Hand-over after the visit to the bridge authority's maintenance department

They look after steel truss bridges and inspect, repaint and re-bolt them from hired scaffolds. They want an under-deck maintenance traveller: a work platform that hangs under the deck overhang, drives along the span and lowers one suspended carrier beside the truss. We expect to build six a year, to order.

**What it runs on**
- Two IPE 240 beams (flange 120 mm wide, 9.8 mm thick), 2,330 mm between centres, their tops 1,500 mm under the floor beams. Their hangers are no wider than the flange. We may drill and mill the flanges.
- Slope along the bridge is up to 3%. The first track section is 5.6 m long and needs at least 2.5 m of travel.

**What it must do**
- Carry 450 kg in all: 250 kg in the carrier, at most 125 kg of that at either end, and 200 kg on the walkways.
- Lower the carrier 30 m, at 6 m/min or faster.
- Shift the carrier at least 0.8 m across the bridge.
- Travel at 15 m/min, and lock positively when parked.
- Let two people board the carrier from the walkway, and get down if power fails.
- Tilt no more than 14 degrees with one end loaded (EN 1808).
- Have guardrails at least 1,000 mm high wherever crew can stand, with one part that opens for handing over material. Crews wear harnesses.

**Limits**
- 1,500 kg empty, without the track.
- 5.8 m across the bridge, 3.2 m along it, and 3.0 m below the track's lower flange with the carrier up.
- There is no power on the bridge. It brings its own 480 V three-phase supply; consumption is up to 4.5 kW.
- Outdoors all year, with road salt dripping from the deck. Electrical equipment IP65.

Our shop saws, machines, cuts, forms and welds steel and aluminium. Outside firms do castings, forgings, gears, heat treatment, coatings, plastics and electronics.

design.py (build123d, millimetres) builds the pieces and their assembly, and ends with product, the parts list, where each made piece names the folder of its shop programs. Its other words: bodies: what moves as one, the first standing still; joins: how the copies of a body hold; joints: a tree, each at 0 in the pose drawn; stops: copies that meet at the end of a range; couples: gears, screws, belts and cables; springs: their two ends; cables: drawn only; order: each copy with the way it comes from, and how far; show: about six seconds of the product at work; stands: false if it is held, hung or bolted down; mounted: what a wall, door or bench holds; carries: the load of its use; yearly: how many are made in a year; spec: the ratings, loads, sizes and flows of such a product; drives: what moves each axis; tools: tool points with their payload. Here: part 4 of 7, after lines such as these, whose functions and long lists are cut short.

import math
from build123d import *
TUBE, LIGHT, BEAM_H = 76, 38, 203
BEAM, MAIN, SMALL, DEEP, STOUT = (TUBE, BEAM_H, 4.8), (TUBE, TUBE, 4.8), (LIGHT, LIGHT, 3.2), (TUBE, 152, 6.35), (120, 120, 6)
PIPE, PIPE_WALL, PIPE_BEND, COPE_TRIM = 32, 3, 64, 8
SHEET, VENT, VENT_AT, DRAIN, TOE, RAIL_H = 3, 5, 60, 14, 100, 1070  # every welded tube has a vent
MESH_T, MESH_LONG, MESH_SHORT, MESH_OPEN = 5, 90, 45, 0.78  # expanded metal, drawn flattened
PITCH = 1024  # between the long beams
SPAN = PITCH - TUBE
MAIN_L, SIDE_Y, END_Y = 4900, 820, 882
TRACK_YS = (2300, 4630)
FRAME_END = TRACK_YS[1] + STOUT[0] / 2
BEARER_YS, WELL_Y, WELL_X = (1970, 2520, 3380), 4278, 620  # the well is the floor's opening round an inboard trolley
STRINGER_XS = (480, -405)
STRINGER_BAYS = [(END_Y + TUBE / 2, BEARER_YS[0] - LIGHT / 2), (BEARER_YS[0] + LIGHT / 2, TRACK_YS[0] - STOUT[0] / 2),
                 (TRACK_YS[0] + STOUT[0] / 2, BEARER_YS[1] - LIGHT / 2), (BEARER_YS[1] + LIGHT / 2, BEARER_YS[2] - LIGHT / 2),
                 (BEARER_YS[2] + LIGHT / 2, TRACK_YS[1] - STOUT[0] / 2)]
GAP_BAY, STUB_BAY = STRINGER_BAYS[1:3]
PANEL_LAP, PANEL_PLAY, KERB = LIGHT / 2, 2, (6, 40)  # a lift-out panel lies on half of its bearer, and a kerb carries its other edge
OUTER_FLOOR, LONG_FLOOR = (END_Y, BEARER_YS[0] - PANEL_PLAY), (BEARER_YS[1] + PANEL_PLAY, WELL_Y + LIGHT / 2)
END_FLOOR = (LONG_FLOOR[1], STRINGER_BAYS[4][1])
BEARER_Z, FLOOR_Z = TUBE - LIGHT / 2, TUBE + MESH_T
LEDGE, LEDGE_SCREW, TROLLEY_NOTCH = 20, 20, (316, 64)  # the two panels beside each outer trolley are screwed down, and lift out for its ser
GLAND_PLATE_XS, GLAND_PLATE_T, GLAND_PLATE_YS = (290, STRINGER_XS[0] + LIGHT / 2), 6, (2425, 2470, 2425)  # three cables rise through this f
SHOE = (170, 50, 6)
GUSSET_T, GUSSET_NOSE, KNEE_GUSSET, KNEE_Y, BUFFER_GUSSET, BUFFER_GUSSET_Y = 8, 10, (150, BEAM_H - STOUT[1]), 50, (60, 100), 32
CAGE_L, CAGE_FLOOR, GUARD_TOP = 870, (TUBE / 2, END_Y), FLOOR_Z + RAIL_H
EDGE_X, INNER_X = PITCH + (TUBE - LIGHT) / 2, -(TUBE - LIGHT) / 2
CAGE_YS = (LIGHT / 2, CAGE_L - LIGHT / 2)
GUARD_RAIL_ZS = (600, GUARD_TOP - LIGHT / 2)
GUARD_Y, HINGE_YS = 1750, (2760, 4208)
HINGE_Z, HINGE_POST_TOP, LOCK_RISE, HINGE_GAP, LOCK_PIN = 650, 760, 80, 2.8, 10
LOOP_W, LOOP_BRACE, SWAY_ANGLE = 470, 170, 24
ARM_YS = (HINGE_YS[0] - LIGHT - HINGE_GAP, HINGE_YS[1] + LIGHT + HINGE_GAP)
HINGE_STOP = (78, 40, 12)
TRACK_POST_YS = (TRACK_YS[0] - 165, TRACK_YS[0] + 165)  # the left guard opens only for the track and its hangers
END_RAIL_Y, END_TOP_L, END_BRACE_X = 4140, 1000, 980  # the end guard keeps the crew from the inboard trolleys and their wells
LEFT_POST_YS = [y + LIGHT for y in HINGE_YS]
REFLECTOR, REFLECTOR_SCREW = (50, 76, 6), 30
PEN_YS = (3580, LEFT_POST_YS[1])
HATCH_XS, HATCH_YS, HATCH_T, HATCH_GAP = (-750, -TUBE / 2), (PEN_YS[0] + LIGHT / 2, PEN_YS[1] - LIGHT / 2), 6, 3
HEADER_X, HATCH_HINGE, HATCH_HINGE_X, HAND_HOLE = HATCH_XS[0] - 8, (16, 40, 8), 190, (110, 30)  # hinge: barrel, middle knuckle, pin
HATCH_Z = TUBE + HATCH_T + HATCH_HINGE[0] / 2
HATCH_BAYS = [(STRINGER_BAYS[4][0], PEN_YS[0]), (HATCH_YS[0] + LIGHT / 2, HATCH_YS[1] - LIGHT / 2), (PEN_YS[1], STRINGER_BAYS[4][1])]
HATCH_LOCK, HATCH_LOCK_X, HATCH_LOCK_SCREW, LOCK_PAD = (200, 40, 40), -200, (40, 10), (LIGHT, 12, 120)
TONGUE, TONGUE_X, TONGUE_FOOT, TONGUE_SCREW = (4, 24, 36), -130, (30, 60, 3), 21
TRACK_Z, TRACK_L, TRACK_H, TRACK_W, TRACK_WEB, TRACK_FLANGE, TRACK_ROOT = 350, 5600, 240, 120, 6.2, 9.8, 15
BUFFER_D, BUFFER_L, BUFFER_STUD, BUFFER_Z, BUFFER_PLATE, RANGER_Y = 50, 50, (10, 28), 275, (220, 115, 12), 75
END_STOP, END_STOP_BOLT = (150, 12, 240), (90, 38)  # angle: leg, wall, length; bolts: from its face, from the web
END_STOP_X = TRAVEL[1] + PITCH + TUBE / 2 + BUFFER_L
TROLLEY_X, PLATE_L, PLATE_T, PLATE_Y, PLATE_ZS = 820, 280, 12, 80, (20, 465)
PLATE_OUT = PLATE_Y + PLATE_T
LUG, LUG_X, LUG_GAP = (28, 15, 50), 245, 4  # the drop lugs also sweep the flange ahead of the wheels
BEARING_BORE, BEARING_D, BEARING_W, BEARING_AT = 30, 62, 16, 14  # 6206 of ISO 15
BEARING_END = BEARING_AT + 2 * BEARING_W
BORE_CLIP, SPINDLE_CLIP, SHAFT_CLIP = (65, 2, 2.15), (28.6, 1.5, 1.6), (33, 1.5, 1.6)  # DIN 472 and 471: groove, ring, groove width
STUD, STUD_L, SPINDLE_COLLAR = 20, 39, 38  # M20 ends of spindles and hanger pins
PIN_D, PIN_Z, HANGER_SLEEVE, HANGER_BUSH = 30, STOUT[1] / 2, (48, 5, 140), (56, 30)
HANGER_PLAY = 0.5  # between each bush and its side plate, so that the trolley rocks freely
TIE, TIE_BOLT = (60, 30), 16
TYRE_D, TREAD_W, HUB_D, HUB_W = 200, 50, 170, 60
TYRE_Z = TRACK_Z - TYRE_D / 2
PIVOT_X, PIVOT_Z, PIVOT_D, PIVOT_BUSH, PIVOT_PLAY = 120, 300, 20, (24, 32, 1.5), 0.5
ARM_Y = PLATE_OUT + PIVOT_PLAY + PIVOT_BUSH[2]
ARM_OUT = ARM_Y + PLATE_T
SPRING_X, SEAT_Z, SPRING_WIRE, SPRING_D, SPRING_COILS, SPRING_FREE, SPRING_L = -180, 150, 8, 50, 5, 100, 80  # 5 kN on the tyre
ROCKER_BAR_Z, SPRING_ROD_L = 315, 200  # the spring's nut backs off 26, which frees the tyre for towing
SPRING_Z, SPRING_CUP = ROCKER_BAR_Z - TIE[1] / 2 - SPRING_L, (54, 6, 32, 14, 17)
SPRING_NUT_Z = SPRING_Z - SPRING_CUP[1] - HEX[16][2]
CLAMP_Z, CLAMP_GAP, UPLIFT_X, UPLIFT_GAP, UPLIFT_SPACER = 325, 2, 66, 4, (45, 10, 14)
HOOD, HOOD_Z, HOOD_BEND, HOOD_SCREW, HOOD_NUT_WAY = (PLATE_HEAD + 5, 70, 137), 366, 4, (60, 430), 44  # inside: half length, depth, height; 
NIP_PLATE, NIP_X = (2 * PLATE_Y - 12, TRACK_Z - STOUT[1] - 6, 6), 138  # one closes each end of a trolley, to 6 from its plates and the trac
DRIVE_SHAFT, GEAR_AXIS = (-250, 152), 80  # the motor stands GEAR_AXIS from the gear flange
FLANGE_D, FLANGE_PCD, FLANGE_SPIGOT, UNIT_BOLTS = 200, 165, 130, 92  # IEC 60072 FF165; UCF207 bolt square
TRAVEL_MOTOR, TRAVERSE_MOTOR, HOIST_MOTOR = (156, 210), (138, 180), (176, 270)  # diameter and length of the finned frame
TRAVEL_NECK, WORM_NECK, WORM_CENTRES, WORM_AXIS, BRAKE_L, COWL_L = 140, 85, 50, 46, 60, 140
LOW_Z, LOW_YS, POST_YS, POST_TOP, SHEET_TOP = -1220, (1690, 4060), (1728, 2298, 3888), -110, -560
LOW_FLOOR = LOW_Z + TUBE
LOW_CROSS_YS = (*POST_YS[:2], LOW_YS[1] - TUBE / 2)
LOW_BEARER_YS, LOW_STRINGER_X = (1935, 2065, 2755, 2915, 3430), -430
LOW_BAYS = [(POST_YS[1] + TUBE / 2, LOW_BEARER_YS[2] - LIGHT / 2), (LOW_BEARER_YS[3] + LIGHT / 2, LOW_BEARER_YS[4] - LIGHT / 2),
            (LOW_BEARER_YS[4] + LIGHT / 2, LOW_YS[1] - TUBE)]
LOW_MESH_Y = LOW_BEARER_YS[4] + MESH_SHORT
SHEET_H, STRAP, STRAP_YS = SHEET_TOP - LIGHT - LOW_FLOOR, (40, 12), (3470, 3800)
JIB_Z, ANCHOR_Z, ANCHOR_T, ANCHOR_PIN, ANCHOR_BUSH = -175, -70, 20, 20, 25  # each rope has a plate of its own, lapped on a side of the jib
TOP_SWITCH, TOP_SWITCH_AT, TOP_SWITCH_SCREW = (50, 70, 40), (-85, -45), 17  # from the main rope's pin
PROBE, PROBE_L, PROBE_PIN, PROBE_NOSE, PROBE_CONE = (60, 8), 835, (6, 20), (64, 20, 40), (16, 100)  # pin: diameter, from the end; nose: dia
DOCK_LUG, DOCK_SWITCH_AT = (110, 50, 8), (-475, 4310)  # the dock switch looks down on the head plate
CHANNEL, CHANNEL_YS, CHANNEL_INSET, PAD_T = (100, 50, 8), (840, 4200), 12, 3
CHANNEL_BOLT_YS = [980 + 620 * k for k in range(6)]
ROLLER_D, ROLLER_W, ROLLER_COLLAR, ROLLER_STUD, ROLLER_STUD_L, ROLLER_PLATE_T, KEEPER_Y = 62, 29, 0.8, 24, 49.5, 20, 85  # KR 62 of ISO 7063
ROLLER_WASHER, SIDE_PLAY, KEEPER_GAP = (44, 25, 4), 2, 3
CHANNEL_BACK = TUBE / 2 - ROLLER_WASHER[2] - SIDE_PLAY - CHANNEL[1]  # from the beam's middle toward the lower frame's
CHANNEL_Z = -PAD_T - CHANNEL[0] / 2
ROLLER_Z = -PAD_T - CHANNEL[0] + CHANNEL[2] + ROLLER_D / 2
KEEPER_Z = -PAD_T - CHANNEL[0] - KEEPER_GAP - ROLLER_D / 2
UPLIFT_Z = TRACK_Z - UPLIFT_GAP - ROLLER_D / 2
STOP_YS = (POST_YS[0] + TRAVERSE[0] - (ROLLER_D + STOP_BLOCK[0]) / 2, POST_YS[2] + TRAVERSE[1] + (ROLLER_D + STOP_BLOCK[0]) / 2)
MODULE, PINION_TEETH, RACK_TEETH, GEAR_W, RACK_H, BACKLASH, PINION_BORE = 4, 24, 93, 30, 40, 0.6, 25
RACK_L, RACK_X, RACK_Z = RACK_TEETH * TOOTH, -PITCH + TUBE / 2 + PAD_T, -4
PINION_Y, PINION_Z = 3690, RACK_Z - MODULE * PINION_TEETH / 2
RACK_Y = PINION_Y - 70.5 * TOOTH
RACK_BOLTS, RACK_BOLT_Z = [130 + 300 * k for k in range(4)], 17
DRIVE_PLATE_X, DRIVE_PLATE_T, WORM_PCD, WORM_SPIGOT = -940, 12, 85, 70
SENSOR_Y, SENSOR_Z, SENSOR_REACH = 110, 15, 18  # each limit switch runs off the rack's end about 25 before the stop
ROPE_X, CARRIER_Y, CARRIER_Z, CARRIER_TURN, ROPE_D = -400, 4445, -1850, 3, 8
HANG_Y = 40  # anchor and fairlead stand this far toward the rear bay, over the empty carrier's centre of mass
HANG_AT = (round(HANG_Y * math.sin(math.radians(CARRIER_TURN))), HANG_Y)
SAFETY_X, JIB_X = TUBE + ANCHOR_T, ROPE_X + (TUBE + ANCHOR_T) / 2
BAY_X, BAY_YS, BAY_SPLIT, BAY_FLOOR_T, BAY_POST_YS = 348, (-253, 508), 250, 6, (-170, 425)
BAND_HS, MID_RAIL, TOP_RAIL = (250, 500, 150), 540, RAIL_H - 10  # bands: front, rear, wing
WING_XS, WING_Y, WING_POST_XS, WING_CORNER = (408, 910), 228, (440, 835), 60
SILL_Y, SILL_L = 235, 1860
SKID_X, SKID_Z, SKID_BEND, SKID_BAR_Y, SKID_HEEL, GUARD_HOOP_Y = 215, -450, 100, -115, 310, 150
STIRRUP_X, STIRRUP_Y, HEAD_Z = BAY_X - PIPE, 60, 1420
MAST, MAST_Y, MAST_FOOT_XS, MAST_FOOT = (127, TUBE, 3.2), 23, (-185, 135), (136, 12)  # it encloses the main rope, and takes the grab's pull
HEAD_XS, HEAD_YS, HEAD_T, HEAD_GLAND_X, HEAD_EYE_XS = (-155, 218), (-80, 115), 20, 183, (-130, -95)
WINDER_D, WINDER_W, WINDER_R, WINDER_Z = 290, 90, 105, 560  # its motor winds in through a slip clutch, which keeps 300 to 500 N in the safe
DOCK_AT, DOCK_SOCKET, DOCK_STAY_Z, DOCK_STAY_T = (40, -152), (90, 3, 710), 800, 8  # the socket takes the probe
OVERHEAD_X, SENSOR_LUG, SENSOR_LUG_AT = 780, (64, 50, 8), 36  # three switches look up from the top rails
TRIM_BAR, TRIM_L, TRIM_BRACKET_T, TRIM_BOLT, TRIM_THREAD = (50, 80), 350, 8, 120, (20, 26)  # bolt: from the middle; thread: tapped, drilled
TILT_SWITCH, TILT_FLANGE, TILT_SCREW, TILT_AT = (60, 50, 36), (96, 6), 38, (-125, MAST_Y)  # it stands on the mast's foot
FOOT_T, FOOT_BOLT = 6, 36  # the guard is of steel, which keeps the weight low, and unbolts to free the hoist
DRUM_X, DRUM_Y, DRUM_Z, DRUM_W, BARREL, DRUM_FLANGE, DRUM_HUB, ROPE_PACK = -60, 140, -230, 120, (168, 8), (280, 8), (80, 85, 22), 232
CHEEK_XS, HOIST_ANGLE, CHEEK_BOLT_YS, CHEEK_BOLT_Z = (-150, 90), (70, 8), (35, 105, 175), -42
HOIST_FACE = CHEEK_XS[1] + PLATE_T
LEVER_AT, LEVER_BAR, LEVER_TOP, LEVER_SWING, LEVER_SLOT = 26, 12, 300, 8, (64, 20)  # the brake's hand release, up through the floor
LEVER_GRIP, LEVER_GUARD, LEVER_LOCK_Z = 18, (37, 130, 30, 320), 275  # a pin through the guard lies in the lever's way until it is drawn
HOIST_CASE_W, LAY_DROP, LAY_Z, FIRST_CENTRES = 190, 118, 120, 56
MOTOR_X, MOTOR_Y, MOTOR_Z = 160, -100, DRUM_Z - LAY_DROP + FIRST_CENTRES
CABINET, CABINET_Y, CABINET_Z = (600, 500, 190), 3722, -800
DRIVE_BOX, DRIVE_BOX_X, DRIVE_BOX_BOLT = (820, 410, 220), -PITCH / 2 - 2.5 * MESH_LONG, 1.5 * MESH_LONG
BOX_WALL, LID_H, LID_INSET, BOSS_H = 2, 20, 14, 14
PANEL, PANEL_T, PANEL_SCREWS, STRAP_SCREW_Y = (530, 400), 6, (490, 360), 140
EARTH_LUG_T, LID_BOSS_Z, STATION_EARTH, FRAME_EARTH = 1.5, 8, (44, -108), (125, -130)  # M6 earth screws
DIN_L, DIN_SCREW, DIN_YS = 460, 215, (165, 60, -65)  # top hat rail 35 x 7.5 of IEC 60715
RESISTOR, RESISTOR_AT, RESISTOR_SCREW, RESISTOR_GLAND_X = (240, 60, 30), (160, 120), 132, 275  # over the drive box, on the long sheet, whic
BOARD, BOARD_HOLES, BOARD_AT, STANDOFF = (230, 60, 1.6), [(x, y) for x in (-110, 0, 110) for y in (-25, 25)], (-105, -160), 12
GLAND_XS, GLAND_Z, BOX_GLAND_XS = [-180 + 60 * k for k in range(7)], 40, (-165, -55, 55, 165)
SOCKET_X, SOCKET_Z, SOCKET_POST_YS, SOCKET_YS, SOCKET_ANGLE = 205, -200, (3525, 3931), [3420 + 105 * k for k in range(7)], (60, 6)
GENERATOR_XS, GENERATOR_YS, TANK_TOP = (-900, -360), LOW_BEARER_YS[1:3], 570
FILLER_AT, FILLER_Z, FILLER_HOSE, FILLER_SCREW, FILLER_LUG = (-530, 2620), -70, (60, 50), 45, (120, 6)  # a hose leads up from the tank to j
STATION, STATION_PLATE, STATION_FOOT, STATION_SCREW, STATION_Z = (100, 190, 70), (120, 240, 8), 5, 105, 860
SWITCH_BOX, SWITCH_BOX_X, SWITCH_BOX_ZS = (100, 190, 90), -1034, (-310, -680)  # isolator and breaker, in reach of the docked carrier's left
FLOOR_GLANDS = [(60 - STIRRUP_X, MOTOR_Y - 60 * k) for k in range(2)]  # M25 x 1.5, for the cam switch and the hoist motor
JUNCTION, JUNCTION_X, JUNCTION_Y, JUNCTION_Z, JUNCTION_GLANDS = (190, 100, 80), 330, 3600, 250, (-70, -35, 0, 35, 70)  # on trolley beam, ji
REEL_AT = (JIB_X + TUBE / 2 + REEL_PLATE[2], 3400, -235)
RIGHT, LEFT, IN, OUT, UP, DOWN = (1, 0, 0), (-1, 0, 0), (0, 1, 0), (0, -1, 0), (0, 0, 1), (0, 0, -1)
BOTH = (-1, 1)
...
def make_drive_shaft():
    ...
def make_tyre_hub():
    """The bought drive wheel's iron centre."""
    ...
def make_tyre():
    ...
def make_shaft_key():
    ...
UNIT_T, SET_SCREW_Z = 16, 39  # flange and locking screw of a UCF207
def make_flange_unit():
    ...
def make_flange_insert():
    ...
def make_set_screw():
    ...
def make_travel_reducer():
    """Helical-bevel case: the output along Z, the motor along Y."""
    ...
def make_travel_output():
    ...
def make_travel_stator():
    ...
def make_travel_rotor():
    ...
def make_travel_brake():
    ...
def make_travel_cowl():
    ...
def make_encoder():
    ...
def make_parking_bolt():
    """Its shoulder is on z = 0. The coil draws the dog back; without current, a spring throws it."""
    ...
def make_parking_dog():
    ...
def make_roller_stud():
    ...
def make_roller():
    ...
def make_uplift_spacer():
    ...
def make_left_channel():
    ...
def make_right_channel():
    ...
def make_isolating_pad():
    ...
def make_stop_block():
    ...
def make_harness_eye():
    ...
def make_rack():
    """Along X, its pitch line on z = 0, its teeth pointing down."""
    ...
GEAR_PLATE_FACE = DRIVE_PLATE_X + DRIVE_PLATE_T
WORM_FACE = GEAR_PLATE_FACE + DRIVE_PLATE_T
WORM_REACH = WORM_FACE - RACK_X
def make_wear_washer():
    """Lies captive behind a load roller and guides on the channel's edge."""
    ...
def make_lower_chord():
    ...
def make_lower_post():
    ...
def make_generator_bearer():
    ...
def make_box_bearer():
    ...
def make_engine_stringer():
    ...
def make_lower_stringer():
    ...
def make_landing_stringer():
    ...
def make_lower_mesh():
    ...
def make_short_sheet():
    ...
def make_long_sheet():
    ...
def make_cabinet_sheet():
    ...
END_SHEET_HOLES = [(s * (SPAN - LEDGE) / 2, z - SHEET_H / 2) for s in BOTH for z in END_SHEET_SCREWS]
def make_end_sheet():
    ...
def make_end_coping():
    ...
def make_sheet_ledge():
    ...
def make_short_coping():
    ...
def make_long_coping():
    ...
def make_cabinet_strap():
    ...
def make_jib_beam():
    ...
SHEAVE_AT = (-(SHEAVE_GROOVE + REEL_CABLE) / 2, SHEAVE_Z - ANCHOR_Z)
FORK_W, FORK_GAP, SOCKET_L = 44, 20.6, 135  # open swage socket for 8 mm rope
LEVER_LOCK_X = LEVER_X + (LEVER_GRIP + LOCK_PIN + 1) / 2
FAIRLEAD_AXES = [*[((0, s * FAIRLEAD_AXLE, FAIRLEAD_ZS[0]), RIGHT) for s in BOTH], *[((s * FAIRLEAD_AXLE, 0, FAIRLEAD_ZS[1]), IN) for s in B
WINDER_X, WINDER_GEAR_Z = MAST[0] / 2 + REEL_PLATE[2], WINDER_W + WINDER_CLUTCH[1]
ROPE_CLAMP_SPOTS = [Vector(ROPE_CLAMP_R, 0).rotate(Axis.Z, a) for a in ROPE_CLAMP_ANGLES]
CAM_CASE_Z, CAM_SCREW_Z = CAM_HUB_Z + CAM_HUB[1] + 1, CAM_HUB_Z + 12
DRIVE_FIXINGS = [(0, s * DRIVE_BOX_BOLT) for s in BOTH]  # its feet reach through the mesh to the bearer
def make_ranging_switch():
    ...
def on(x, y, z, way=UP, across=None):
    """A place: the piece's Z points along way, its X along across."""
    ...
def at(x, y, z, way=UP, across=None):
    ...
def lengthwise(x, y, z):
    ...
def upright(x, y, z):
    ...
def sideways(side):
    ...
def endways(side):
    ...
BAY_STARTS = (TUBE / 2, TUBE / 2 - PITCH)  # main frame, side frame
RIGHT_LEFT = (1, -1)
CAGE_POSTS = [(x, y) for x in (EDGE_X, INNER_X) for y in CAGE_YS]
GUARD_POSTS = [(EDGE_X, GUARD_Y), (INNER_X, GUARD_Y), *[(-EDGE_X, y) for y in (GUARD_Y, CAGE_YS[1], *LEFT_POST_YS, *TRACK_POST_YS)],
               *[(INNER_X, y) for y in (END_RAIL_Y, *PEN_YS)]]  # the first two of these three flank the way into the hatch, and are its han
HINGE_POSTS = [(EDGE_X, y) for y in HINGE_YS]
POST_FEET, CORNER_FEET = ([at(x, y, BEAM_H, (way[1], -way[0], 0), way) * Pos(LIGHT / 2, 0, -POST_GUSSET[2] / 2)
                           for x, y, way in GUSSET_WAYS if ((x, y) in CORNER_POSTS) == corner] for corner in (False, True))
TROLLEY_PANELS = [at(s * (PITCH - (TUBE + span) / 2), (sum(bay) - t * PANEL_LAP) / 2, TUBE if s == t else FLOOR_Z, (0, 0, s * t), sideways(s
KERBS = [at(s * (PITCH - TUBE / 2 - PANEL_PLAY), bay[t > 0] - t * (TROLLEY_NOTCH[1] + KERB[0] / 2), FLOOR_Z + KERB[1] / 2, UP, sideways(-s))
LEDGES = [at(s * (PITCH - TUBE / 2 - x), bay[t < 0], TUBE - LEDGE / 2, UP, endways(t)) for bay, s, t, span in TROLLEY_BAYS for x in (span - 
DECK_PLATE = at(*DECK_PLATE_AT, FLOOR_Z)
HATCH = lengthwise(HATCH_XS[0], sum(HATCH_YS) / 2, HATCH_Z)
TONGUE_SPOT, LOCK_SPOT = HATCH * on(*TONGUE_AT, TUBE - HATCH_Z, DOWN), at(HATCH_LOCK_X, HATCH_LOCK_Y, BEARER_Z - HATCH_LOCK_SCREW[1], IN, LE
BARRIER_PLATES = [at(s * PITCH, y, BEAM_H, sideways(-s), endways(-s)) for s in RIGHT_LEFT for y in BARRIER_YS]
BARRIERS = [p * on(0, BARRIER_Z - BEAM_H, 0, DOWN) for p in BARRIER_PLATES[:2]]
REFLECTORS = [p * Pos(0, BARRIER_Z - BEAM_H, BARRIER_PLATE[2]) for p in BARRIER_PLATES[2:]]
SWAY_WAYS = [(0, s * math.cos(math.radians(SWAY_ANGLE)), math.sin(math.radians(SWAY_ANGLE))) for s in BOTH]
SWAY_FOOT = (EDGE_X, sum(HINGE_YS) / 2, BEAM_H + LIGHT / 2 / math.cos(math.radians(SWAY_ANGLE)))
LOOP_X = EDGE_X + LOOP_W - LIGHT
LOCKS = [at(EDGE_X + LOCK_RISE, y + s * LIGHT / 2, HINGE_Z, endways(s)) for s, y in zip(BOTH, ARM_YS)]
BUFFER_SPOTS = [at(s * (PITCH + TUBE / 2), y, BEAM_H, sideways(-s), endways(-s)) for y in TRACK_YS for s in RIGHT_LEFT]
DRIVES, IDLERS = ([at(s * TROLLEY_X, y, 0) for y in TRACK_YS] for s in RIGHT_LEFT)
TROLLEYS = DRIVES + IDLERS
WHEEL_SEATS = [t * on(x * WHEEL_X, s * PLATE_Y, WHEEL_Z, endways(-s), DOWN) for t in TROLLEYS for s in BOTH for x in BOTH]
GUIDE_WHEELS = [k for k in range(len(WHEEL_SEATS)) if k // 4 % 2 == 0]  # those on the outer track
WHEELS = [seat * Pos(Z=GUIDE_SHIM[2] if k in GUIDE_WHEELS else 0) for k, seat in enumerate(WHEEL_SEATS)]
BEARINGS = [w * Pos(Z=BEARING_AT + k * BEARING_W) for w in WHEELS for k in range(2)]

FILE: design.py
TIES = [t * Pos(SPRING_X, 0, SEAT_Z) for t in DRIVES] + [t * Pos(0, 0, CLAMP_Z) for t in IDLERS]
ROCKER_BARS = [t * Pos(SPRING_X, 0, ROCKER_BAR_Z) for t in DRIVES]
PARKING_BOLTS = [t * Pos(Z=CLAMP_Z - TIE[1] / 2) for t in IDLERS]
HOODS = [t * on(0, s * (PLATE_OUT - HOOD[1]), HOOD_Z, UP, sideways(s)) for t in TROLLEYS for s in BOTH]
SHAFTS = [t * on(0, 0, TYRE_Z, IN) for t in DRIVES]
TRAVEL_GEARS = [t * on(0, -ARM_OUT, TYRE_Z, OUT) for t in DRIVES]
TRAVEL_MOTORS = [g * on(0, TRAVEL_NECK, GEAR_AXIS, IN, UP) for g in TRAVEL_GEARS]
UPLIFTS = [t * on(-s * UPLIFT_X, s * (PLATE_Y - UPLIFT_SPACER[2]), UPLIFT_Z, endways(-s)) for t in IDLERS for s in BOTH]

CHANNELS = [(-PITCH, 1), (0, -1)]  # each beam's middle, and the way toward the lower frame's
CHANNEL_BOLTS = [(x + s * CHANNEL_INSET, y) for x, s in CHANNELS for y in CHANNEL_BOLT_YS]
EYE_BOLTS = [(x, y) for x, y in CHANNEL_BOLTS if y in (*CHANNEL_BOLT_YS[::3], CHANNEL_BOLT_YS[-2])]
ROLLER_POSTS = [(x + s * TUBE / 2, y, s) for x, s in CHANNELS for y in POST_YS[::2]]
ROLLER_SEATS = [at(x, y + dy, z, sideways(-s)) for dy, z in ((0, ROLLER_Z), (KEEPER_Y, KEEPER_Z)) for x, y, s in ROLLER_POSTS]
ROLLERS = [p * Pos(Z=ROLLER_WASHER[2]) for p in ROLLER_SEATS] + UPLIFTS
WORM = at(WORM_FACE, PINION_Y, PINION_Z, RIGHT)
GEAR_PLATE = WORM * Pos(Z=-DRIVE_PLATE_T)
WORM_MOTOR = WORM * on(-WORM_CENTRES, -WORM_NECK, WORM_AXIS, OUT, UP)
PINION = WORM * Pos(Z=-WORM_REACH)
TRAVERSE_SWITCHES = [at(GEAR_PLATE_FACE, PINION_Y + s * SENSOR_Y, SENSOR_Z, RIGHT) for s in BOTH]
SHEET_XS = [x - s * (TUBE / 2 - STRAP[1]) for x, s in CHANNELS]
SHEET_Z, COPING_Z = LOW_FLOOR + SHEET_H / 2, SHEET_TOP - LIGHT / 2
ANCHORS = [lengthwise(ROPE_X + x, CARRIER_Y + y, ANCHOR_Z) for x, y in ((0, HANG_Y), (SAFETY_X, MAST_Y))]
ANCHOR_PLATES = [p * on(0, ANCHOR_T / 2, 0, OUT) for p in ANCHORS]
ANCHOR_PINS = [p * on(0, s * FORK_W / 2, 0, endways(s)) for s, p in zip(RIGHT_LEFT, ANCHORS)]
TOP_LIMIT, SHEAVE = ANCHOR_PLATES[0] * on(*TOP_SWITCH_AT, 0, DOWN, LEFT), ANCHOR_PLATES[1] * Pos(*SHEAVE_AT, ANCHOR_T)
DOCK_SWITCH, FILLER = at(*DOCK_SWITCH_AT, JIB_Z + DOCK_LUG[2]), at(*FILLER_AT, FILLER_Z)
END_SHEET = at(-PITCH / 2, LOW_YS[0] + STRAP[1] + SHEET, SHEET_Z, OUT)

CARRIER = at(ROPE_X, CARRIER_Y, CARRIER_Z) * Rot(Z=CARRIER_TURN)
WINGS = [CARRIER, CARRIER * Rot(Z=180)]
BAY_POSTS = [(s * BAY_X, y) for y in BAY_POST_YS for s in BOTH]
TRIM, TILT = CARRIER * on(-WING_POST_XS[1], 0, SHEET + TRIM_BAR[1] / 2, UP, IN), CARRIER * Pos(*TILT_AT, BAY_FLOOR_T + MAST_FOOT[1])
PROBE_FOOT = CARRIER * Pos(*DOCK_AT, JIB_Z - PROBE_L - CARRIER_Z)
OVERHEADS = [CARRIER * on(x, y + SENSOR_LUG_AT, TOP_RAIL - PIPE / 2 - SENSOR_LUG[2], DOWN, IN) for x, y in ((OVERHEAD_X, -WING_Y), (-OVERHEAD_X, -WING_Y), (0, BAY_YS[1]))]
LEVER_LOCK = CARRIER * on(LEVER_LOCK_X, MOTOR_Y - LEVER_GUARD[0] - SHEET, LEVER_LOCK_Z, OUT)
GUARD_FEET = [CARRIER * on(s * x, y, z, DOWN, way or sideways(-s))
              for x, y, z, way in ((SKID_X, -SILL_Y, -LIGHT, None), (SKID_X, SKID_HEEL, 0, IN), (BAY_X, GUARD_HOOP_Y, 0, IN)) for s in BOTH]
DRUM = CARRIER * on(0, DRUM_Y, DRUM_Z, RIGHT)
HOIST_GEAR, HOIST_AT = DRUM * Pos(Z=HOIST_FACE), CARRIER * on(MOTOR_X, MOTOR_Y, MOTOR_Z, LEFT, UP)
LAYSHAFT = HOIST_GEAR * on(MOTOR_Y - DRUM_Y, -LAY_DROP, LAY_Z, RIGHT)
CHEEKS = [(CHEEK_XS[0], -1), (HOIST_FACE, 1)]  # each cheek's outer face, and the way it looks
UNITS = [t * on(0, ARM_OUT, TYRE_Z, IN) for t in DRIVES] + [DRUM * on(0, 0, CHEEK_XS[0], DOWN)]
HEAD = CARRIER * Pos(Z=HEAD_Z)
HEAD_TOP, ROPE_HEAD, GRAB = HEAD * Pos(Z=HEAD_T), HEAD * Pos(*HANG_AT, HEAD_T), HEAD * on(SAFETY_X, MAST_Y, 0, UP, IN)
FAIRLEAD_ROLLERS = [ROPE_HEAD * on(*middle, way) for middle, way in FAIRLEAD_AXES]
WINDER, LEVER = CARRIER * on(WINDER_X, MAST_Y - WINDER_R, WINDER_Z, RIGHT), HOIST_AT * Pos(Z=HOIST_MOTOR[1] + LEVER_AT)
ROPE_CLAMPS = [DRUM * on(p.X, p.Y, DRUM_X - DRUM_FLANGE[1], DOWN, p) for p in ROPE_CLAMP_SPOTS]

GENERATOR = at(0, 0, LOW_FLOOR)
REEL = at(*REEL_AT, RIGHT)
REEL_SEATS = [REEL, WINDER * Rot(Z=-90)]
CONTROL = at(TUBE / 2, CABINET_Y, CABINET_Z, RIGHT)
POWER = lengthwise(DRIVE_BOX_X, LOW_BEARER_YS[4], LOW_FLOOR + MESH_T) * Rot(Z=180)
PANEL_FACE = CONTROL * Pos(Z=BOSS_H + PANEL_T)
DIN_RAILS = [*[PANEL_FACE * Pos(Y=y) for y in DIN_YS], POWER * Pos(Z=BOSS_H)]
GEAR_SPOTS = {"Terminal block": [(0, 0)], "Phase monitor": [(1, -170)], "Contactor": [(1, -90), (1, -20)], "Control battery": [(1, 62)], "Power supply": [(1, 150)],
              "Controller": [(2, -110)], "Safety relay": [(2, 40)], "Heater": [(2, 175)], "Inverter": [(3, x) for x in BOX_GLAND_XS]}
GEAR = {name: [DIN_RAILS[k] * Pos(X=x) for k, x in spots] for name, spots in GEAR_SPOTS.items()}
BOARD_SPOT = PANEL_FACE * Pos(*BOARD_AT, STANDOFF - PANEL_T)
GLANDS = [*[CONTROL * on(x, CABINET[1] / 2, GLAND_Z, IN) for x in GLAND_XS], *[POWER * on(x, DRIVE_BOX[1] / 2, GLAND_Z, IN) for x in BOX_GLAND_XS],
          *[CARRIER * Pos(*p, BAY_FLOOR_T) for p in FLOOR_GLANDS], *[at(*p, TUBE + GLAND_PLATE_T) for p in DECK_GLANDS],
          POWER * on(RESISTOR_GLAND_X, DRIVE_BOX[1] / 2, GLAND_Z, IN)]
COUPLINGS = [at(SOCKET_X + SOCKET_ANGLE[0] / 2, y, SOCKET_Z, RIGHT) for y in SOCKET_YS]
ON_STIRRUPS = [CARRIER * on(PIPE / 2 + STATION_PLATE[2] - STIRRUP_X, MAST_Y, z, RIGHT) for z in (STATION_Z, JUNCTION_Z)]  # by the brake lever, and opposite the gear case for balance
STATIONS = [at(INNER_X + LIGHT / 2 + STATION_PLATE[2], GUARD_Y, STATION_Z, RIGHT), ON_STIRRUPS[0]]
JUNCTIONS = [*[lengthwise(JUNCTION_X, y, STOUT[1] + STATION_PLATE[2]) for y in TRACK_YS], ON_STIRRUPS[1],
             at(JIB_X - TUBE / 2 - STATION_PLATE[2], JUNCTION_Y, JIB_Z + DEEP[1] / 2, LEFT, DOWN)]
SWITCH_BOXES = [at(SWITCH_BOX_X, POST_YS[2] + TUBE / 2 + STATION_PLATE[2], z, IN, LEFT) for z in SWITCH_BOX_ZS]
FIELD_BOXES = STATIONS + JUNCTIONS + SWITCH_BOXES
FIELD_BODIES = ["traveller", "carrier", "traveller", "traveller", "carrier", *3 * ["lower frame"]]
LONG_SHEET = at(SHEET_XS[0], sum(POST_YS[1:]) / 2, SHEET_Z, RIGHT)
RESISTOR_SPOT = LONG_SHEET * Pos(*RESISTOR_AT, SHEET)
BOXES = ((CONTROL, CABINET), (POWER, DRIVE_BOX))
BOX_FEET = [POWER * on(*p, -MESH_T - LIGHT, DOWN) for p in DRIVE_FIXINGS]
GENERATOR_FEET = [at(x, y, LOW_FLOOR - LIGHT, DOWN) for x in GENERATOR_XS for y in GENERATOR_YS]
EARTHS = [*[box * on(*earth_spot(size), z, way, LEFT) for box, size in BOXES for z, way in ((BOSS_H, UP), (size[2] + LID_BOSS_Z, DOWN))],
          GEAR_PLATE * on(*FRAME_EARTH, 0, UP, OUT), *[p * Pos(*STATION_EARTH) for p in STATIONS + JUNCTIONS]]

if __name__ == "__main__":
    def each(piece, places):
        return [place * piece for place in places]

    assembly = Compound(children=[
        *each(make_track(), [at(0, y, TRACK_Z) for y in TRACK_YS]),  # Track
        *each(make_end_stop(), [at(s * END_STOP_X, y - s * END_STOP[2] / 2, TRACK_Z, DOWN, endways(s)) for y in TRACK_YS for s in RIGHT_LEFT]),  # End stop
        *each(hex_bolt(16, 45), [at(x, y + dy, TRACK_Z + TRACK_FLANGE) for y in TRACK_YS for x, dy in END_STOP_BOLTS]),  # End stop bolt
        *each(hex_nut(16, True), [at(x, y + dy, TRACK_Z - END_STOP[1], DOWN) for y in TRACK_YS for x, dy in END_STOP_BOLTS]),  # End stop nut

        lengthwise(PITCH, 0, BEAM_H / 2) * make_outer_beam(),  # Outer beam-1
        lengthwise(0, 0, BEAM_H / 2) * make_middle_beam(),  # Middle beam-1
        lengthwise(-PITCH, SIDE_Y, BEAM_H / 2) * make_side_beam(),  # Side beam-1
        *each(make_beam_cap(), [at(x, y, BEAM_H / 2, way) for x, ends in ((PITCH, (0, MAIN_L)), (0, (0, FRAME_END)), (-PITCH, (SIDE_Y, FRAME_END)))
                                for y, way in zip(ends, (OUT, IN))]),  # Beam cap

        *each(make_cross_member(), [at(TUBE / 2, TUBE / 2, TUBE / 2),
                                    *[at(BAY_STARTS[1], y, LOW_Z + TUBE / 2) for y in LOW_CROSS_YS], at(BAY_STARTS[1], POST_YS[1], JIB_Z - TUBE / 2)]),  # Cross member
        *each(make_end_member(), [at(s * TUBE / 2, END_Y, TUBE / 2, UP, sideways(s)) for s in RIGHT_LEFT]),  # End member
        *each(make_trolley_beam(), [at(s * TUBE / 2, y, PIN_Z, UP, sideways(s)) for s in RIGHT_LEFT for y in TRACK_YS]),  # Trolley beam
        *each(make_hanger_sleeve(), [t * on(0, -HANGER_SLEEVE[2] / 2, PIN_Z, IN) for t in TROLLEYS]),  # Hanger sleeve
        *each(make_channel_sleeve(), [at(*p, 0) for p in CHANNEL_BOLTS]),  # Channel sleeve
        *each(make_rack_sleeve(), [at(-PITCH - TUBE / 2, RACK_Y + y, RACK_BOLT_Z, RIGHT) for y in RACK_BOLTS]),  # Rack sleeve
        *each(make_bolt_sleeve(), [p * Pos(Z=-LIGHT) for p in (*GENERATOR_FEET, *BOX_FEET, *[foot * Pos(X=FOOT_BOLT) for foot in GUARD_FEET[:2]])]),  # Bolt sleeve
        *each(make_knee_gusset(), [at(s * TUBE / 2, y + t * KNEE_Y + s * GUSSET_T / 2, STOUT[1], endways(-s), sideways(s))
                                   for s in RIGHT_LEFT for y in TRACK_YS for t in BOTH]),  # Knee gusset
        *each(make_bearer(), [*[at(x, y, BEARER_Z) for x in BAY_STARTS for y in BEARER_YS], *[at(BAY_STARTS[1], y, LOW_Z + BEARER_Z) for y in LOW_BEARER_YS[::3]],
                              *[at(BAY_STARTS[1], y, BEARER_Z) for y in HATCH_YS]]),  # Bearer
        *each(make_well_bearer(), [at(s * (WELL_X - LIGHT / 2), WELL_Y, BEARER_Z, UP, sideways(s)) for s in RIGHT_LEFT]),  # Well bearer
        *each(make_well_trimmer(), [lengthwise(s * WELL_X, END_FLOOR[0], BEARER_Z) for s in RIGHT_LEFT]),  # Well trimmer
        *each(make_outer_stringer(), [lengthwise(x, STRINGER_BAYS[0][0], BEARER_Z) for x in STRINGER_XS]),  # Outer stringer
        *each(make_gap_stringer(), [lengthwise(x, STRINGER_BAYS[1][0], BEARER_Z) for x in STRINGER_XS]),  # Gap stringer
        *each(make_stub_stringer(), [lengthwise(x, STRINGER_BAYS[2][0], BEARER_Z) for x in STRINGER_XS]),  # Stub stringer
        *each(make_middle_stringer(), [lengthwise(x, STRINGER_BAYS[3][0], BEARER_Z) for x in STRINGER_XS]),  # Middle stringer
        lengthwise(STRINGER_XS[0], STRINGER_BAYS[4][0], BEARER_Z) * make_inner_stringer(),  # Inner stringer-1
        lengthwise(STRINGER_XS[1], HATCH_BAYS[0][0], BEARER_Z) * make_header_stringer(),  # Header stringer-1
        lengthwise(STRINGER_XS[1], HATCH_BAYS[2][0], BEARER_Z) * make_end_stringer(),  # End stringer-1
        *each(make_stringer_shoe(), [*[at(x, y - (STOUT[0] + SHOE[1]) / 2, TUBE - LIGHT, DOWN) for x in STRINGER_XS for y in TRACK_YS],
                                     at(STRINGER_XS[0], END_Y - (TUBE + SHOE[1]) / 2, TUBE - LIGHT, DOWN),
                                     *[at(x, END_Y + (TUBE + SHOE[1]) / 2, TUBE - LIGHT, DOWN) for x in STRINGER_XS],
                                     at(LOW_STRINGER_X, LOW_BAYS[2][1] - SHOE[1] / 2, LOW_FLOOR - LIGHT, DOWN)]),  # Stringer shoe
        at(PITCH / 2, sum(OUTER_FLOOR) / 2, TUBE) * make_outer_mesh(),  # Outer mesh-1
        at(-PITCH / 2, sum(OUTER_FLOOR) / 2, TUBE) * make_filler_mesh(),  # Filler mesh-1
        DECK_PLATE * make_deck_ring(),  # Deck ring-1
        DECK_PLATE * make_deck_plate(),  # Deck plate-1
        at(PITCH / 2, sum(LONG_FLOOR) / 2, TUBE) * make_long_mesh(),  # Long mesh-1
        at(-PITCH / 2, sum(LONG_FLOOR) / 2, TUBE) * make_hatch_mesh(),  # Hatch mesh-1
        *each(make_end_mesh(), [at(s * (WELL_X + (LIGHT + TUBE) / 2) / 2, sum(END_FLOOR) / 2, TUBE) for s in RIGHT_LEFT]),  # End mesh
        *each(make_gap_mesh(), TROLLEY_PANELS[:2]),  # Gap mesh
        TROLLEY_PANELS[2] * make_short_mesh(),  # Short mesh-1
        TROLLEY_PANELS[3] * make_stub_mesh(),  # Stub mesh-1
        *each(make_panel_kerb(), [*KERBS[:2], KERBS[3]]),  # Panel kerb
        KERBS[2] * make_short_kerb(),  # Short kerb-1
        at((GLAND_PLATE_XS[0] + TUBE / 2) / 2, sum(STUB_FLOOR) / 2, TUBE) * make_corner_mesh(),  # Corner mesh-1
        at(0, 0, TUBE) * make_gland_plate(),  # Gland plate-1
        *each(make_gap_ledge(), LEDGES[:4]),  # Gap ledge
        *each(make_stub_ledge(), LEDGES[4:]),  # Stub ledge
        *each(round_screw(6, 16, 10, 6), [p * Pos(x, 0, LEDGE / 2 + MESH_T) for p, bay in zip(LEDGES, 4 * [GAP_BAY] + 4 * [STUB_BAY]) for x in ledge_screws(bay)]),  # Floor screw
        lengthwise(HEADER_X, HATCH_BAYS[1][0], BEARER_Z) * make_hatch_header(),  # Hatch header-1
        lengthwise(HATCH_XS[1] - LEDGE / 2, HATCH_BAYS[1][0], TUBE - LEDGE / 2) * make_hatch_ledge(),  # Hatch ledge-1
        HATCH * Pos(Z=TUBE - HATCH_Z) * make_hatch(),  # Hatch-1
        *each(make_hatch_hinge(), [HATCH * Pos(X=s * HATCH_HINGE_X) for s in BOTH]),  # Hatch hinge
        *each(make_hatch_leaf(), [HATCH * Pos(X=s * HATCH_HINGE_X) for s in BOTH]),  # Hatch leaf
        LOCK_SPOT * Pos(-LOCK_PAD[2] / 2, HATCH_LOCK_SCREW[1], -LOCK_PAD[1] / 2) * make_lock_pad(),  # Lock pad-1
        LOCK_SPOT * make_hatch_lock(),  # Hatch lock-1
        *each(round_screw(6, 50, 10, 6), [LOCK_SPOT * Pos(s * HATCH_LOCK_SCREW[0], HATCH_LOCK_SCREW[1], HATCH_LOCK[2]) for s in BOTH]),  # Lock screw
        TONGUE_SPOT * make_lock_tongue(),  # Lock tongue-1
        *each(round_screw(6, 8, 10, 6), [TONGUE_SPOT * Pos(0, s * TONGUE_SCREW, TONGUE_FOOT[2]) for s in BOTH]),  # Tongue screw
        *each(make_buffer_plate(), BUFFER_SPOTS),  # Buffer plate
        *each(make_buffer_gusset(), [p * on(s * BUFFER_GUSSET_Y + GUSSET_T / 2, 0, BUFFER_PLATE[2], LEFT, UP) for p in BUFFER_SPOTS for s in BOTH]),  # Buffer gusset
        *each(hex_nut(BUFFER_STUD[0], True), [p * Pos(0, BUFFER_Z - BEAM_H, BUFFER_PLATE[2]) for p in BUFFER_SPOTS]),  # Buffer nut
        *each(make_buffer(), [p * on(0, BUFFER_Z - BEAM_H, 0, DOWN) for p in BUFFER_SPOTS]),  # Buffer
        *each(make_ranging_switch(), [p * Pos(RANGER_Y, BUFFER_Z - BEAM_H, BUFFER_PLATE[2]) for p in BUFFER_SPOTS]),  # Travel switch
        *each(make_barrier_plate(), BARRIER_PLATES),  # Barrier plate
        *each(make_ranging_switch(), BARRIERS),  # Light barrier
        *each(make_reflector(), REFLECTORS),  # Reflector
        *each(round_screw(5, 12, 8.5, 5), [p * Pos(0, s * REFLECTOR_SCREW, REFLECTOR[2]) for p in REFLECTORS for s in BOTH]),  # Reflector screw

        *each(make_tube_cap(), [at(x, y, LOW_Z + TUBE / 2, way) for x in (-PITCH, 0) for y, way in zip(LOW_YS, (OUT, IN))]),  # Tube cap
        lengthwise(STRINGER_XS[0], TUBE, BEARER_Z) * make_cage_stringer(),  # Cage stringer-1
        at(PITCH / 2, sum(CAGE_FLOOR) / 2, TUBE) * make_cage_mesh(),  # Cage mesh-1
        *each(make_cage_side_rail(), [lengthwise(x, LIGHT, z) for x in (EDGE_X, INNER_X) for z in GUARD_RAIL_ZS]),  # Cage side rail
        *each(make_cage_end_rail(), [*[at(0, CAGE_YS[0], z) for z in GUARD_RAIL_ZS], at(0, END_RAIL_Y, GUARD_RAIL_ZS[0])]),  # Cage end rail
        *each(make_end_toe_board(), [at(s * PITCH / 2, y, z + TUBE + (TOE + MESH_T) / 2, OUT)
                                     for s, y, z in ((1, CAGE_YS[0], 0), (-1, END_Y - 25, 0), (1, END_RAIL_Y, MESH_T), *[(-1, y, MESH_T) for y in PEN_YS])]),  # End toe board
        *each(make_guard_post(), [upright(*p, BEAM_H) for p in GUARD_POSTS + CAGE_POSTS]),  # Guard post
        *each(make_guard_rail(), [lengthwise(x, CAGE_L, z) for x, _ in GUARD_POSTS[:3] for z in GUARD_RAIL_ZS]),  # Guard rail
        *each(make_guard_end_rail(), [at(LIGHT / 2 - EDGE_X, y, z) for y in (CAGE_YS[1], *PEN_YS) for z in GUARD_RAIL_ZS]),  # Guard end rail
        *each(make_gap_rail(), [lengthwise(-EDGE_X, GUARD_Y + LIGHT / 2, z) for z in GUARD_RAIL_ZS]),  # Gap rail
        *each(make_stub_rail(), [lengthwise(-EDGE_X, TRACK_POST_YS[1] + LIGHT / 2, z) for z in GUARD_RAIL_ZS]),  # Stub rail
        at(0, END_RAIL_Y, GUARD_RAIL_ZS[1]) * make_end_top_rail(),  # End top rail-1
        upright(END_BRACE_X, END_RAIL_Y, GUARD_RAIL_ZS[0] + LIGHT / 2) * make_end_brace(),  # End brace-1
        *each(make_long_rail(), [*[lengthwise(-EDGE_X, LEFT_POST_YS[0] + LIGHT / 2, z) for z in GUARD_RAIL_ZS],
                                 lengthwise(EDGE_X, HINGE_YS[0] + LIGHT / 2, GUARD_RAIL_ZS[0])]),  # Long rail
        *each(make_hinge_post(), [upright(*p, BEAM_H) for p in HINGE_POSTS]),  # Hinge post
        *each(make_post_gusset(), POST_FEET),  # Post gusset
        *each(make_corner_gusset(), CORNER_FEET),  # Corner gusset
        *each(make_post_cap(), [*[at(*p, GUARD_TOP) for p in GUARD_POSTS + CAGE_POSTS], *[at(*p, HINGE_POST_TOP) for p in HINGE_POSTS],
                                at(END_TOP_L, END_RAIL_Y, GUARD_RAIL_ZS[1], RIGHT), *[at(LOOP_X + LIGHT / 2, y, HINGE_Z, RIGHT) for y in ARM_YS]]),  # Post cap
        *each(make_sway_brace(), [at(*SWAY_FOOT, sideways(s), way) for s, way in zip(BOTH, SWAY_WAYS)]),  # Sway brace
        *each(make_hinge_stop(), [at(EDGE_X + s * LIGHT / 2, (y + arm) / 2, HINGE_Z + dz, sideways(s)) for y, arm in zip(HINGE_YS, ARM_YS)
                                  for s, dz in ((1, -(LIGHT + HINGE_STOP[1]) / 2), (-1, LOCK_RISE))]),  # Hinge stop
        *each(make_loop_arm(), [at(EDGE_X - LIGHT / 2, y, HINGE_Z) for y in ARM_YS]),  # Loop arm
        lengthwise(LOOP_X, ARM_YS[0] + LIGHT / 2, HINGE_Z) * make_loop_rail(),  # Loop rail-1
        *each(make_loop_brace(), [at(LOOP_X - LIGHT / 2 - LOOP_BRACE, y - s * LIGHT / 2, HINGE_Z, (0, 0, s), (1, -s, 0)) for s, y in zip(BOTH, ARM_YS)]),  # Loop brace
        *each(hex_bolt(12, 100), [at(EDGE_X, y + s * (LIGHT / 2 + 0.2), HINGE_Z, endways(s)) for s, y in zip(BOTH, ARM_YS)]),  # Hinge bolt
        *each(ring(24, 13, 2.5), [at(EDGE_X, y + s * LIGHT / 2, HINGE_Z, endways(s)) for s, y in zip(BOTH, HINGE_YS)]),  # Hinge washer
        *each(hex_nut(12, True), [at(EDGE_X, y - s * LIGHT / 2, HINGE_Z, endways(-s)) for s, y in zip(BOTH, HINGE_YS)]),  # Hinge nut
        *each(make_lock_pin(), [*LOCKS, LEVER_LOCK]),  # Lock pin

        *each(make_drive_side_plate(), [t * on(0, y, 0, OUT) for t in DRIVES for y in (-PLATE_Y, PLATE_OUT)]),  # Drive side plate
        *each(make_idler_side_plate(), [t * on(0, s * PLATE_Y, 0, endways(s), sideways(-s)) for t in IDLERS for s in BOTH]),  # Idler side plate
        *each(make_drop_lug(), [t * on(x * LUG_X, s * PLATE_Y, TRACK_Z + TRACK_FLANGE + LUG_GAP + LUG[1] / 2, UP, endways(-s))
                                for t in TROLLEYS for s in BOTH for x in BOTH]),  # Drop lug
        *each(make_wheel_hood(), HOODS),  # Wheel hood
        *each(round_screw(6, 12, 10, 6), [p * on(x, HOOD[1] + SHEET, z, IN) for p in HOODS for _, x, z in HOOD_HOLES[:2]]),  # Hood screw
        *each(make_nip_plate(), [t * on(s * NIP_X, 0, STOUT[1] + NIP_PLATE[1] / 2, sideways(s)) for t in TROLLEYS for s in BOTH]),  # Nip plate
        *each(make_load_wheel(), WHEELS),  # Load wheel
        *each(make_wheel_spindle(), WHEELS),  # Wheel spindle
        *each(make_guide_shim(), [WHEEL_SEATS[k] for k in GUIDE_WHEELS]),  # Guide shim
        *each(make_bearing_inner(), BEARINGS),  # Bearing inner
        *each(make_bearing_outer(), BEARINGS),  # Bearing outer
        *each(make_bore_circlip(), [w * Pos(Z=BEARING_AT - BORE_CLIP[1]) for w in WHEELS]),  # Bore circlip
        *each(make_spindle_circlip(), [w * Pos(Z=BEARING_END) for w in WHEELS]),  # Spindle circlip
        *each(hex_nut(STUD, True), [w * on(0, 0, -PLATE_T, DOWN) for w in WHEEL_SEATS]),  # Spindle nut
        *each(make_hanger_pin(), [t * on(0, 0, PIN_Z, IN) for t in TROLLEYS]),  # Hanger pin
        *each(make_hanger_bush(), [t * on(0, s * (PLATE_Y - HANGER_PLAY), PIN_Z, endways(-s)) for t in TROLLEYS for s in BOTH]),  # Hanger bush
        *each(hex_nut(STUD, True), [t * on(0, s * PLATE_OUT, PIN_Z, endways(s)) for t in TROLLEYS for s in BOTH]),  # Hanger nut
        *each(make_tie_bar(), [p * on(0, -PLATE_Y, 0, UP, IN) for p in TIES[:2]]),  # Tie bar
        *each(make_clamp_bar(), [p * on(0, -PLATE_Y, 0, UP, IN) for p in TIES[2:]]),  # Clamp bar
        *each(make_rocker_bar(), [p * on(0, -ARM_Y, 0, UP, IN) for p in ROCKER_BARS]),  # Rocker bar
        *each(hex_bolt(10, 30), [p * on(x * TIE_BOLT, s * y, 0, endways(s)) for bars, y in ((TIES, PLATE_OUT), (ROCKER_BARS, ARM_OUT))
                                 for p in bars for s in BOTH for x in BOTH]),  # Tie bolt
        *each(make_gear_arm(), [t * on(0, -ARM_Y, TYRE_Z, OUT) for t in DRIVES]),  # Gear arm
        *each(make_bearing_arm(), [t * on(0, ARM_OUT, TYRE_Z, OUT) for t in DRIVES]),  # Bearing arm
        *each(make_pivot_pin(), [t * on(PIVOT_X, 0, PIVOT_Z, IN) for t in DRIVES]),  # Pivot pin
        *each(make_pivot_bush(), [t * on(PIVOT_X, s * (PLATE_OUT + PIVOT_PLAY), PIVOT_Z, endways(s)) for t in DRIVES for s in BOTH]),  # Pivot bush
        *each(ring(30, 17, 3), [t * on(PIVOT_X, s * PIVOT_END, PIVOT_Z, endways(s)) for t in DRIVES for s in BOTH]),  # Pivot washer
        *each(hex_nut(16, True), [t * on(PIVOT_X, s * (PIVOT_END + 3), PIVOT_Z, endways(s)) for t in DRIVES for s in BOTH]),  # Pivot nut
        *each(make_spring_rod(), [t * Pos(SPRING_X, 0, SEAT_Z - TIE[1] / 2 - 10 + SPRING_ROD_L) for t in DRIVES]),  # Spring rod
        *each(hex_nut(16), [t * Pos(SPRING_X, 0, SPRING_NUT_Z) for t in DRIVES]),  # Spring nut
        *each(hex_nut(16, thin=True), [t * on(SPRING_X, 0, z, DOWN) for t in DRIVES for z in (SEAT_Z - TIE[1] / 2, SPRING_NUT_Z)]),  # Jam nut
        *each(make_spring_cup(), [t * Pos(SPRING_X, 0, SPRING_Z - SPRING_CUP[1]) for t in DRIVES]),  # Spring cup
        *each(make_tyre_spring(), [t * Pos(SPRING_X, 0, SPRING_Z) for t in DRIVES]),  # Tyre spring
        *each(make_drive_shaft(), SHAFTS),  # Drive shaft
        *each(make_shaft_key(), [p * Pos(Z=y) for p in SHAFTS for y in DRIVE_KEY_YS]),  # Shaft key
        *each(make_tyre_hub(), [p * Pos(Z=-HUB_W / 2) for p in SHAFTS]),  # Tyre hub
        *each(make_tyre(), [p * Pos(Z=-HUB_W / 2) for p in SHAFTS]),  # Tyre
        *each(make_shaft_circlip(), [p * on(0, 0, s * HUB_W / 2, (0, 0, s)) for p in SHAFTS for s in BOTH]),  # Shaft circlip
        *each(make_flange_unit(), UNITS),  # Flange unit
        *each(make_flange_insert(), UNITS),  # Flange insert
        *each(make_set_screw(), [u * on(0, -SHAFT_FIT / 2 - 6, z, OUT) for u, z in (*[(u, SET_SCREW_Z) for u in UNITS], (UNITS[2], CAM_SCREW_Z))]),  # Set screw
        *each(hex_bolt(12, 30), [u * Pos(*p, UNIT_T) for u in UNITS for p in corners(UNIT_BOLTS, UNIT_BOLTS)]),  # Unit bolt
        *each(round_screw(10, 25, 16, 10), [g * on(*p, -PLATE_T, DOWN) for g in (*TRAVEL_GEARS, HOIST_GEAR) for p in bolt_circle(FLANGE_PCD)]),  # Flange screw
        *each(make_travel_reducer(), TRAVEL_GEARS),  # Travel reducer
        *each(make_travel_output(), TRAVEL_GEARS),  # Travel output
        *each(make_travel_stator(), TRAVEL_MOTORS),  # Travel stator
        *each(make_travel_rotor(), TRAVEL_MOTORS),  # Travel rotor
        *each(make_travel_brake(), [m * Pos(Z=TRAVEL_MOTOR[1]) for m in TRAVEL_MOTORS]),  # Travel brake
        *each(make_travel_cowl(), [m * Pos(Z=TRAVEL_MOTOR[1]) for m in TRAVEL_MOTORS]),  # Travel cowl
        *each(make_encoder(), [m * Pos(Z=TRAVEL_MOTOR[1] + BRAKE_L) for m in TRAVEL_MOTORS]),  # Travel encoder
        *each(make_parking_bolt(), PARKING_BOLTS),  # Parking bolt
        *each(make_parking_dog(), PARKING_BOLTS),  # Parking dog

        *each(make_roller_stud(), ROLLERS),  # Roller stud
        *each(make_roller(), ROLLERS),  # Roller
        *each(make_uplift_spacer(), [p * Pos(Z=-UPLIFT_SPACER[2]) for p in UPLIFTS]),  # Uplift spacer
        *each(make_wear_washer(), ROLLER_SEATS[:4]),  # Wear washer
        *each(ring(*ROLLER_WASHER), [p * Pos(Z=z) for z in (0, -ROLLER_PLATE_T - ROLLER_WASHER[2]) for p in ROLLER_SEATS]),  # Roller washer
        *each(hex_nut(ROLLER_STUD), [p * on(0, 0, -grip, DOWN) for spots, grip in ((ROLLER_SEATS, ROLLER_PLATE_T + ROLLER_WASHER[2]), (UPLIFTS, UPLIFT_SPACER[2] + PLATE_T)) for p in spots]),  # Roller nut

        at(-PITCH + CHANNEL_BACK, CHANNEL_YS[0], CHANNEL_Z, RIGHT) * make_left_channel(),  # Left channel-1
        at(-CHANNEL_BACK, CHANNEL_YS[0], CHANNEL_Z, LEFT) * make_right_channel(),  # Right channel-1
        *each(make_isolating_pad(), [*[lengthwise(*p, -PAD_T) for p in CHANNEL_BOLTS], *[at(RACK_X - PAD_T, RACK_Y + y, RACK_BOLT_Z, RIGHT) for y in RACK_BOLTS]]),  # Isolating pad
        *each(hex_bolt(12, 230), [at(*p, BEAM_H) for p in CHANNEL_BOLTS if p not in EYE_BOLTS]),  # Channel bolt
        *each(hex_nut(12, True), [at(*p, -PAD_T - CHANNEL[2], DOWN, IN) for p in CHANNEL_BOLTS]),  # Channel nut
        *each(make_harness_eye(), [at(*p, BEAM_H) for p in EYE_BOLTS]),  # Harness eye
        *each(make_stop_block(), [at(x + s * (CHANNEL_BACK + CHANNEL[2]), y, ROLLER_Z, UP, sideways(s)) for x, s in CHANNELS for y in STOP_YS]),  # Stop block
        *each(hex_bolt(12, 30), [at(x + s * CHANNEL_BACK, y, ROLLER_Z, sideways(-s)) for x, s in CHANNELS for y in STOP_YS]),  # Stop bolt
        lengthwise(RACK_X + GEAR_W / 2, RACK_Y, RACK_Z) * make_rack(),  # Rack-1
        *each(hex_bolt(10, 100), [at(-PITCH - TUBE / 2, RACK_Y + y, RACK_BOLT_Z, LEFT) for y in RACK_BOLTS]),  # Rack bolt

        *each(make_lower_chord(), [lengthwise(x, LOW_YS[0], LOW_Z + TUBE / 2) for x, _ in CHANNELS]),  # Lower chord
        *each(make_lower_post(), [upright(x, y, LOW_FLOOR) for x, _ in CHANNELS for y in POST_YS]),  # Lower post
        *each(make_generator_bearer(), [at(BAY_STARTS[1], y, LOW_Z + BEARER_Z) for y in GENERATOR_YS]),  # Generator bearer
        at(BAY_STARTS[1], LOW_BEARER_YS[4], LOW_Z + BEARER_Z) * make_box_bearer(),  # Box bearer-1
        lengthwise(LOW_STRINGER_X, LOW_BAYS[0][0], LOW_Z + BEARER_Z) * make_engine_stringer(),  # Engine stringer-1
        lengthwise(LOW_STRINGER_X, LOW_BAYS[1][0], LOW_Z + BEARER_Z) * make_lower_stringer(),  # Lower stringer-1
        lengthwise(LOW_STRINGER_X, LOW_BAYS[2][0], LOW_Z + BEARER_Z) * make_landing_stringer(),  # Landing stringer-1
        at(-PITCH / 2, LOW_MESH_Y, LOW_FLOOR) * make_lower_mesh(),  # Lower mesh-1
        *each(make_short_sheet(), [at(x, sum(POST_YS[:2]) / 2, SHEET_Z, sideways(s)) for x, s in zip(SHEET_XS, RIGHT_LEFT)]),  # Short sheet
        LONG_SHEET * make_long_sheet(),  # Long sheet-1
        at(SHEET_XS[1], sum(POST_YS[1:]) / 2, SHEET_Z, LEFT) * make_cabinet_sheet(),  # Cabinet sheet-1
        END_SHEET * make_end_sheet(),  # End sheet-1
        at(BAY_STARTS[1] + PANEL_PLAY / 2, LOW_YS[0] + LIGHT / 2, COPING_Z) * make_end_coping(),  # End coping-1
        *each(make_sheet_ledge(), [END_SHEET * on(s * (SPAN - LEDGE) / 2, -SHEET_H / 2, -LEDGE / 2, UP, IN) for s in BOTH]),  # Sheet ledge
        *each(round_screw(6, 16, 10, 6), [END_SHEET * Pos(*p, SHEET) for p in END_SHEET_HOLES]),  # Sheet screw
        *each(make_short_coping(), [lengthwise(x + s * INNER_X, POST_YS[0] + TUBE / 2, COPING_Z) for x, s in CHANNELS]),  # Short coping
        *each(make_long_coping(), [lengthwise(x + s * INNER_X, POST_YS[1] + TUBE / 2, COPING_Z) for x, s in CHANNELS]),  # Long coping
        *each(make_cabinet_strap(), [upright((TUBE - STRAP[1]) / 2, y, LOW_FLOOR) for y in STRAP_YS]),  # Cabinet strap
        at(BAY_STARTS[1], POST_YS[2], JIB_Z - DEEP[1] / 2) * make_jib_beam(),  # Jib beam-1
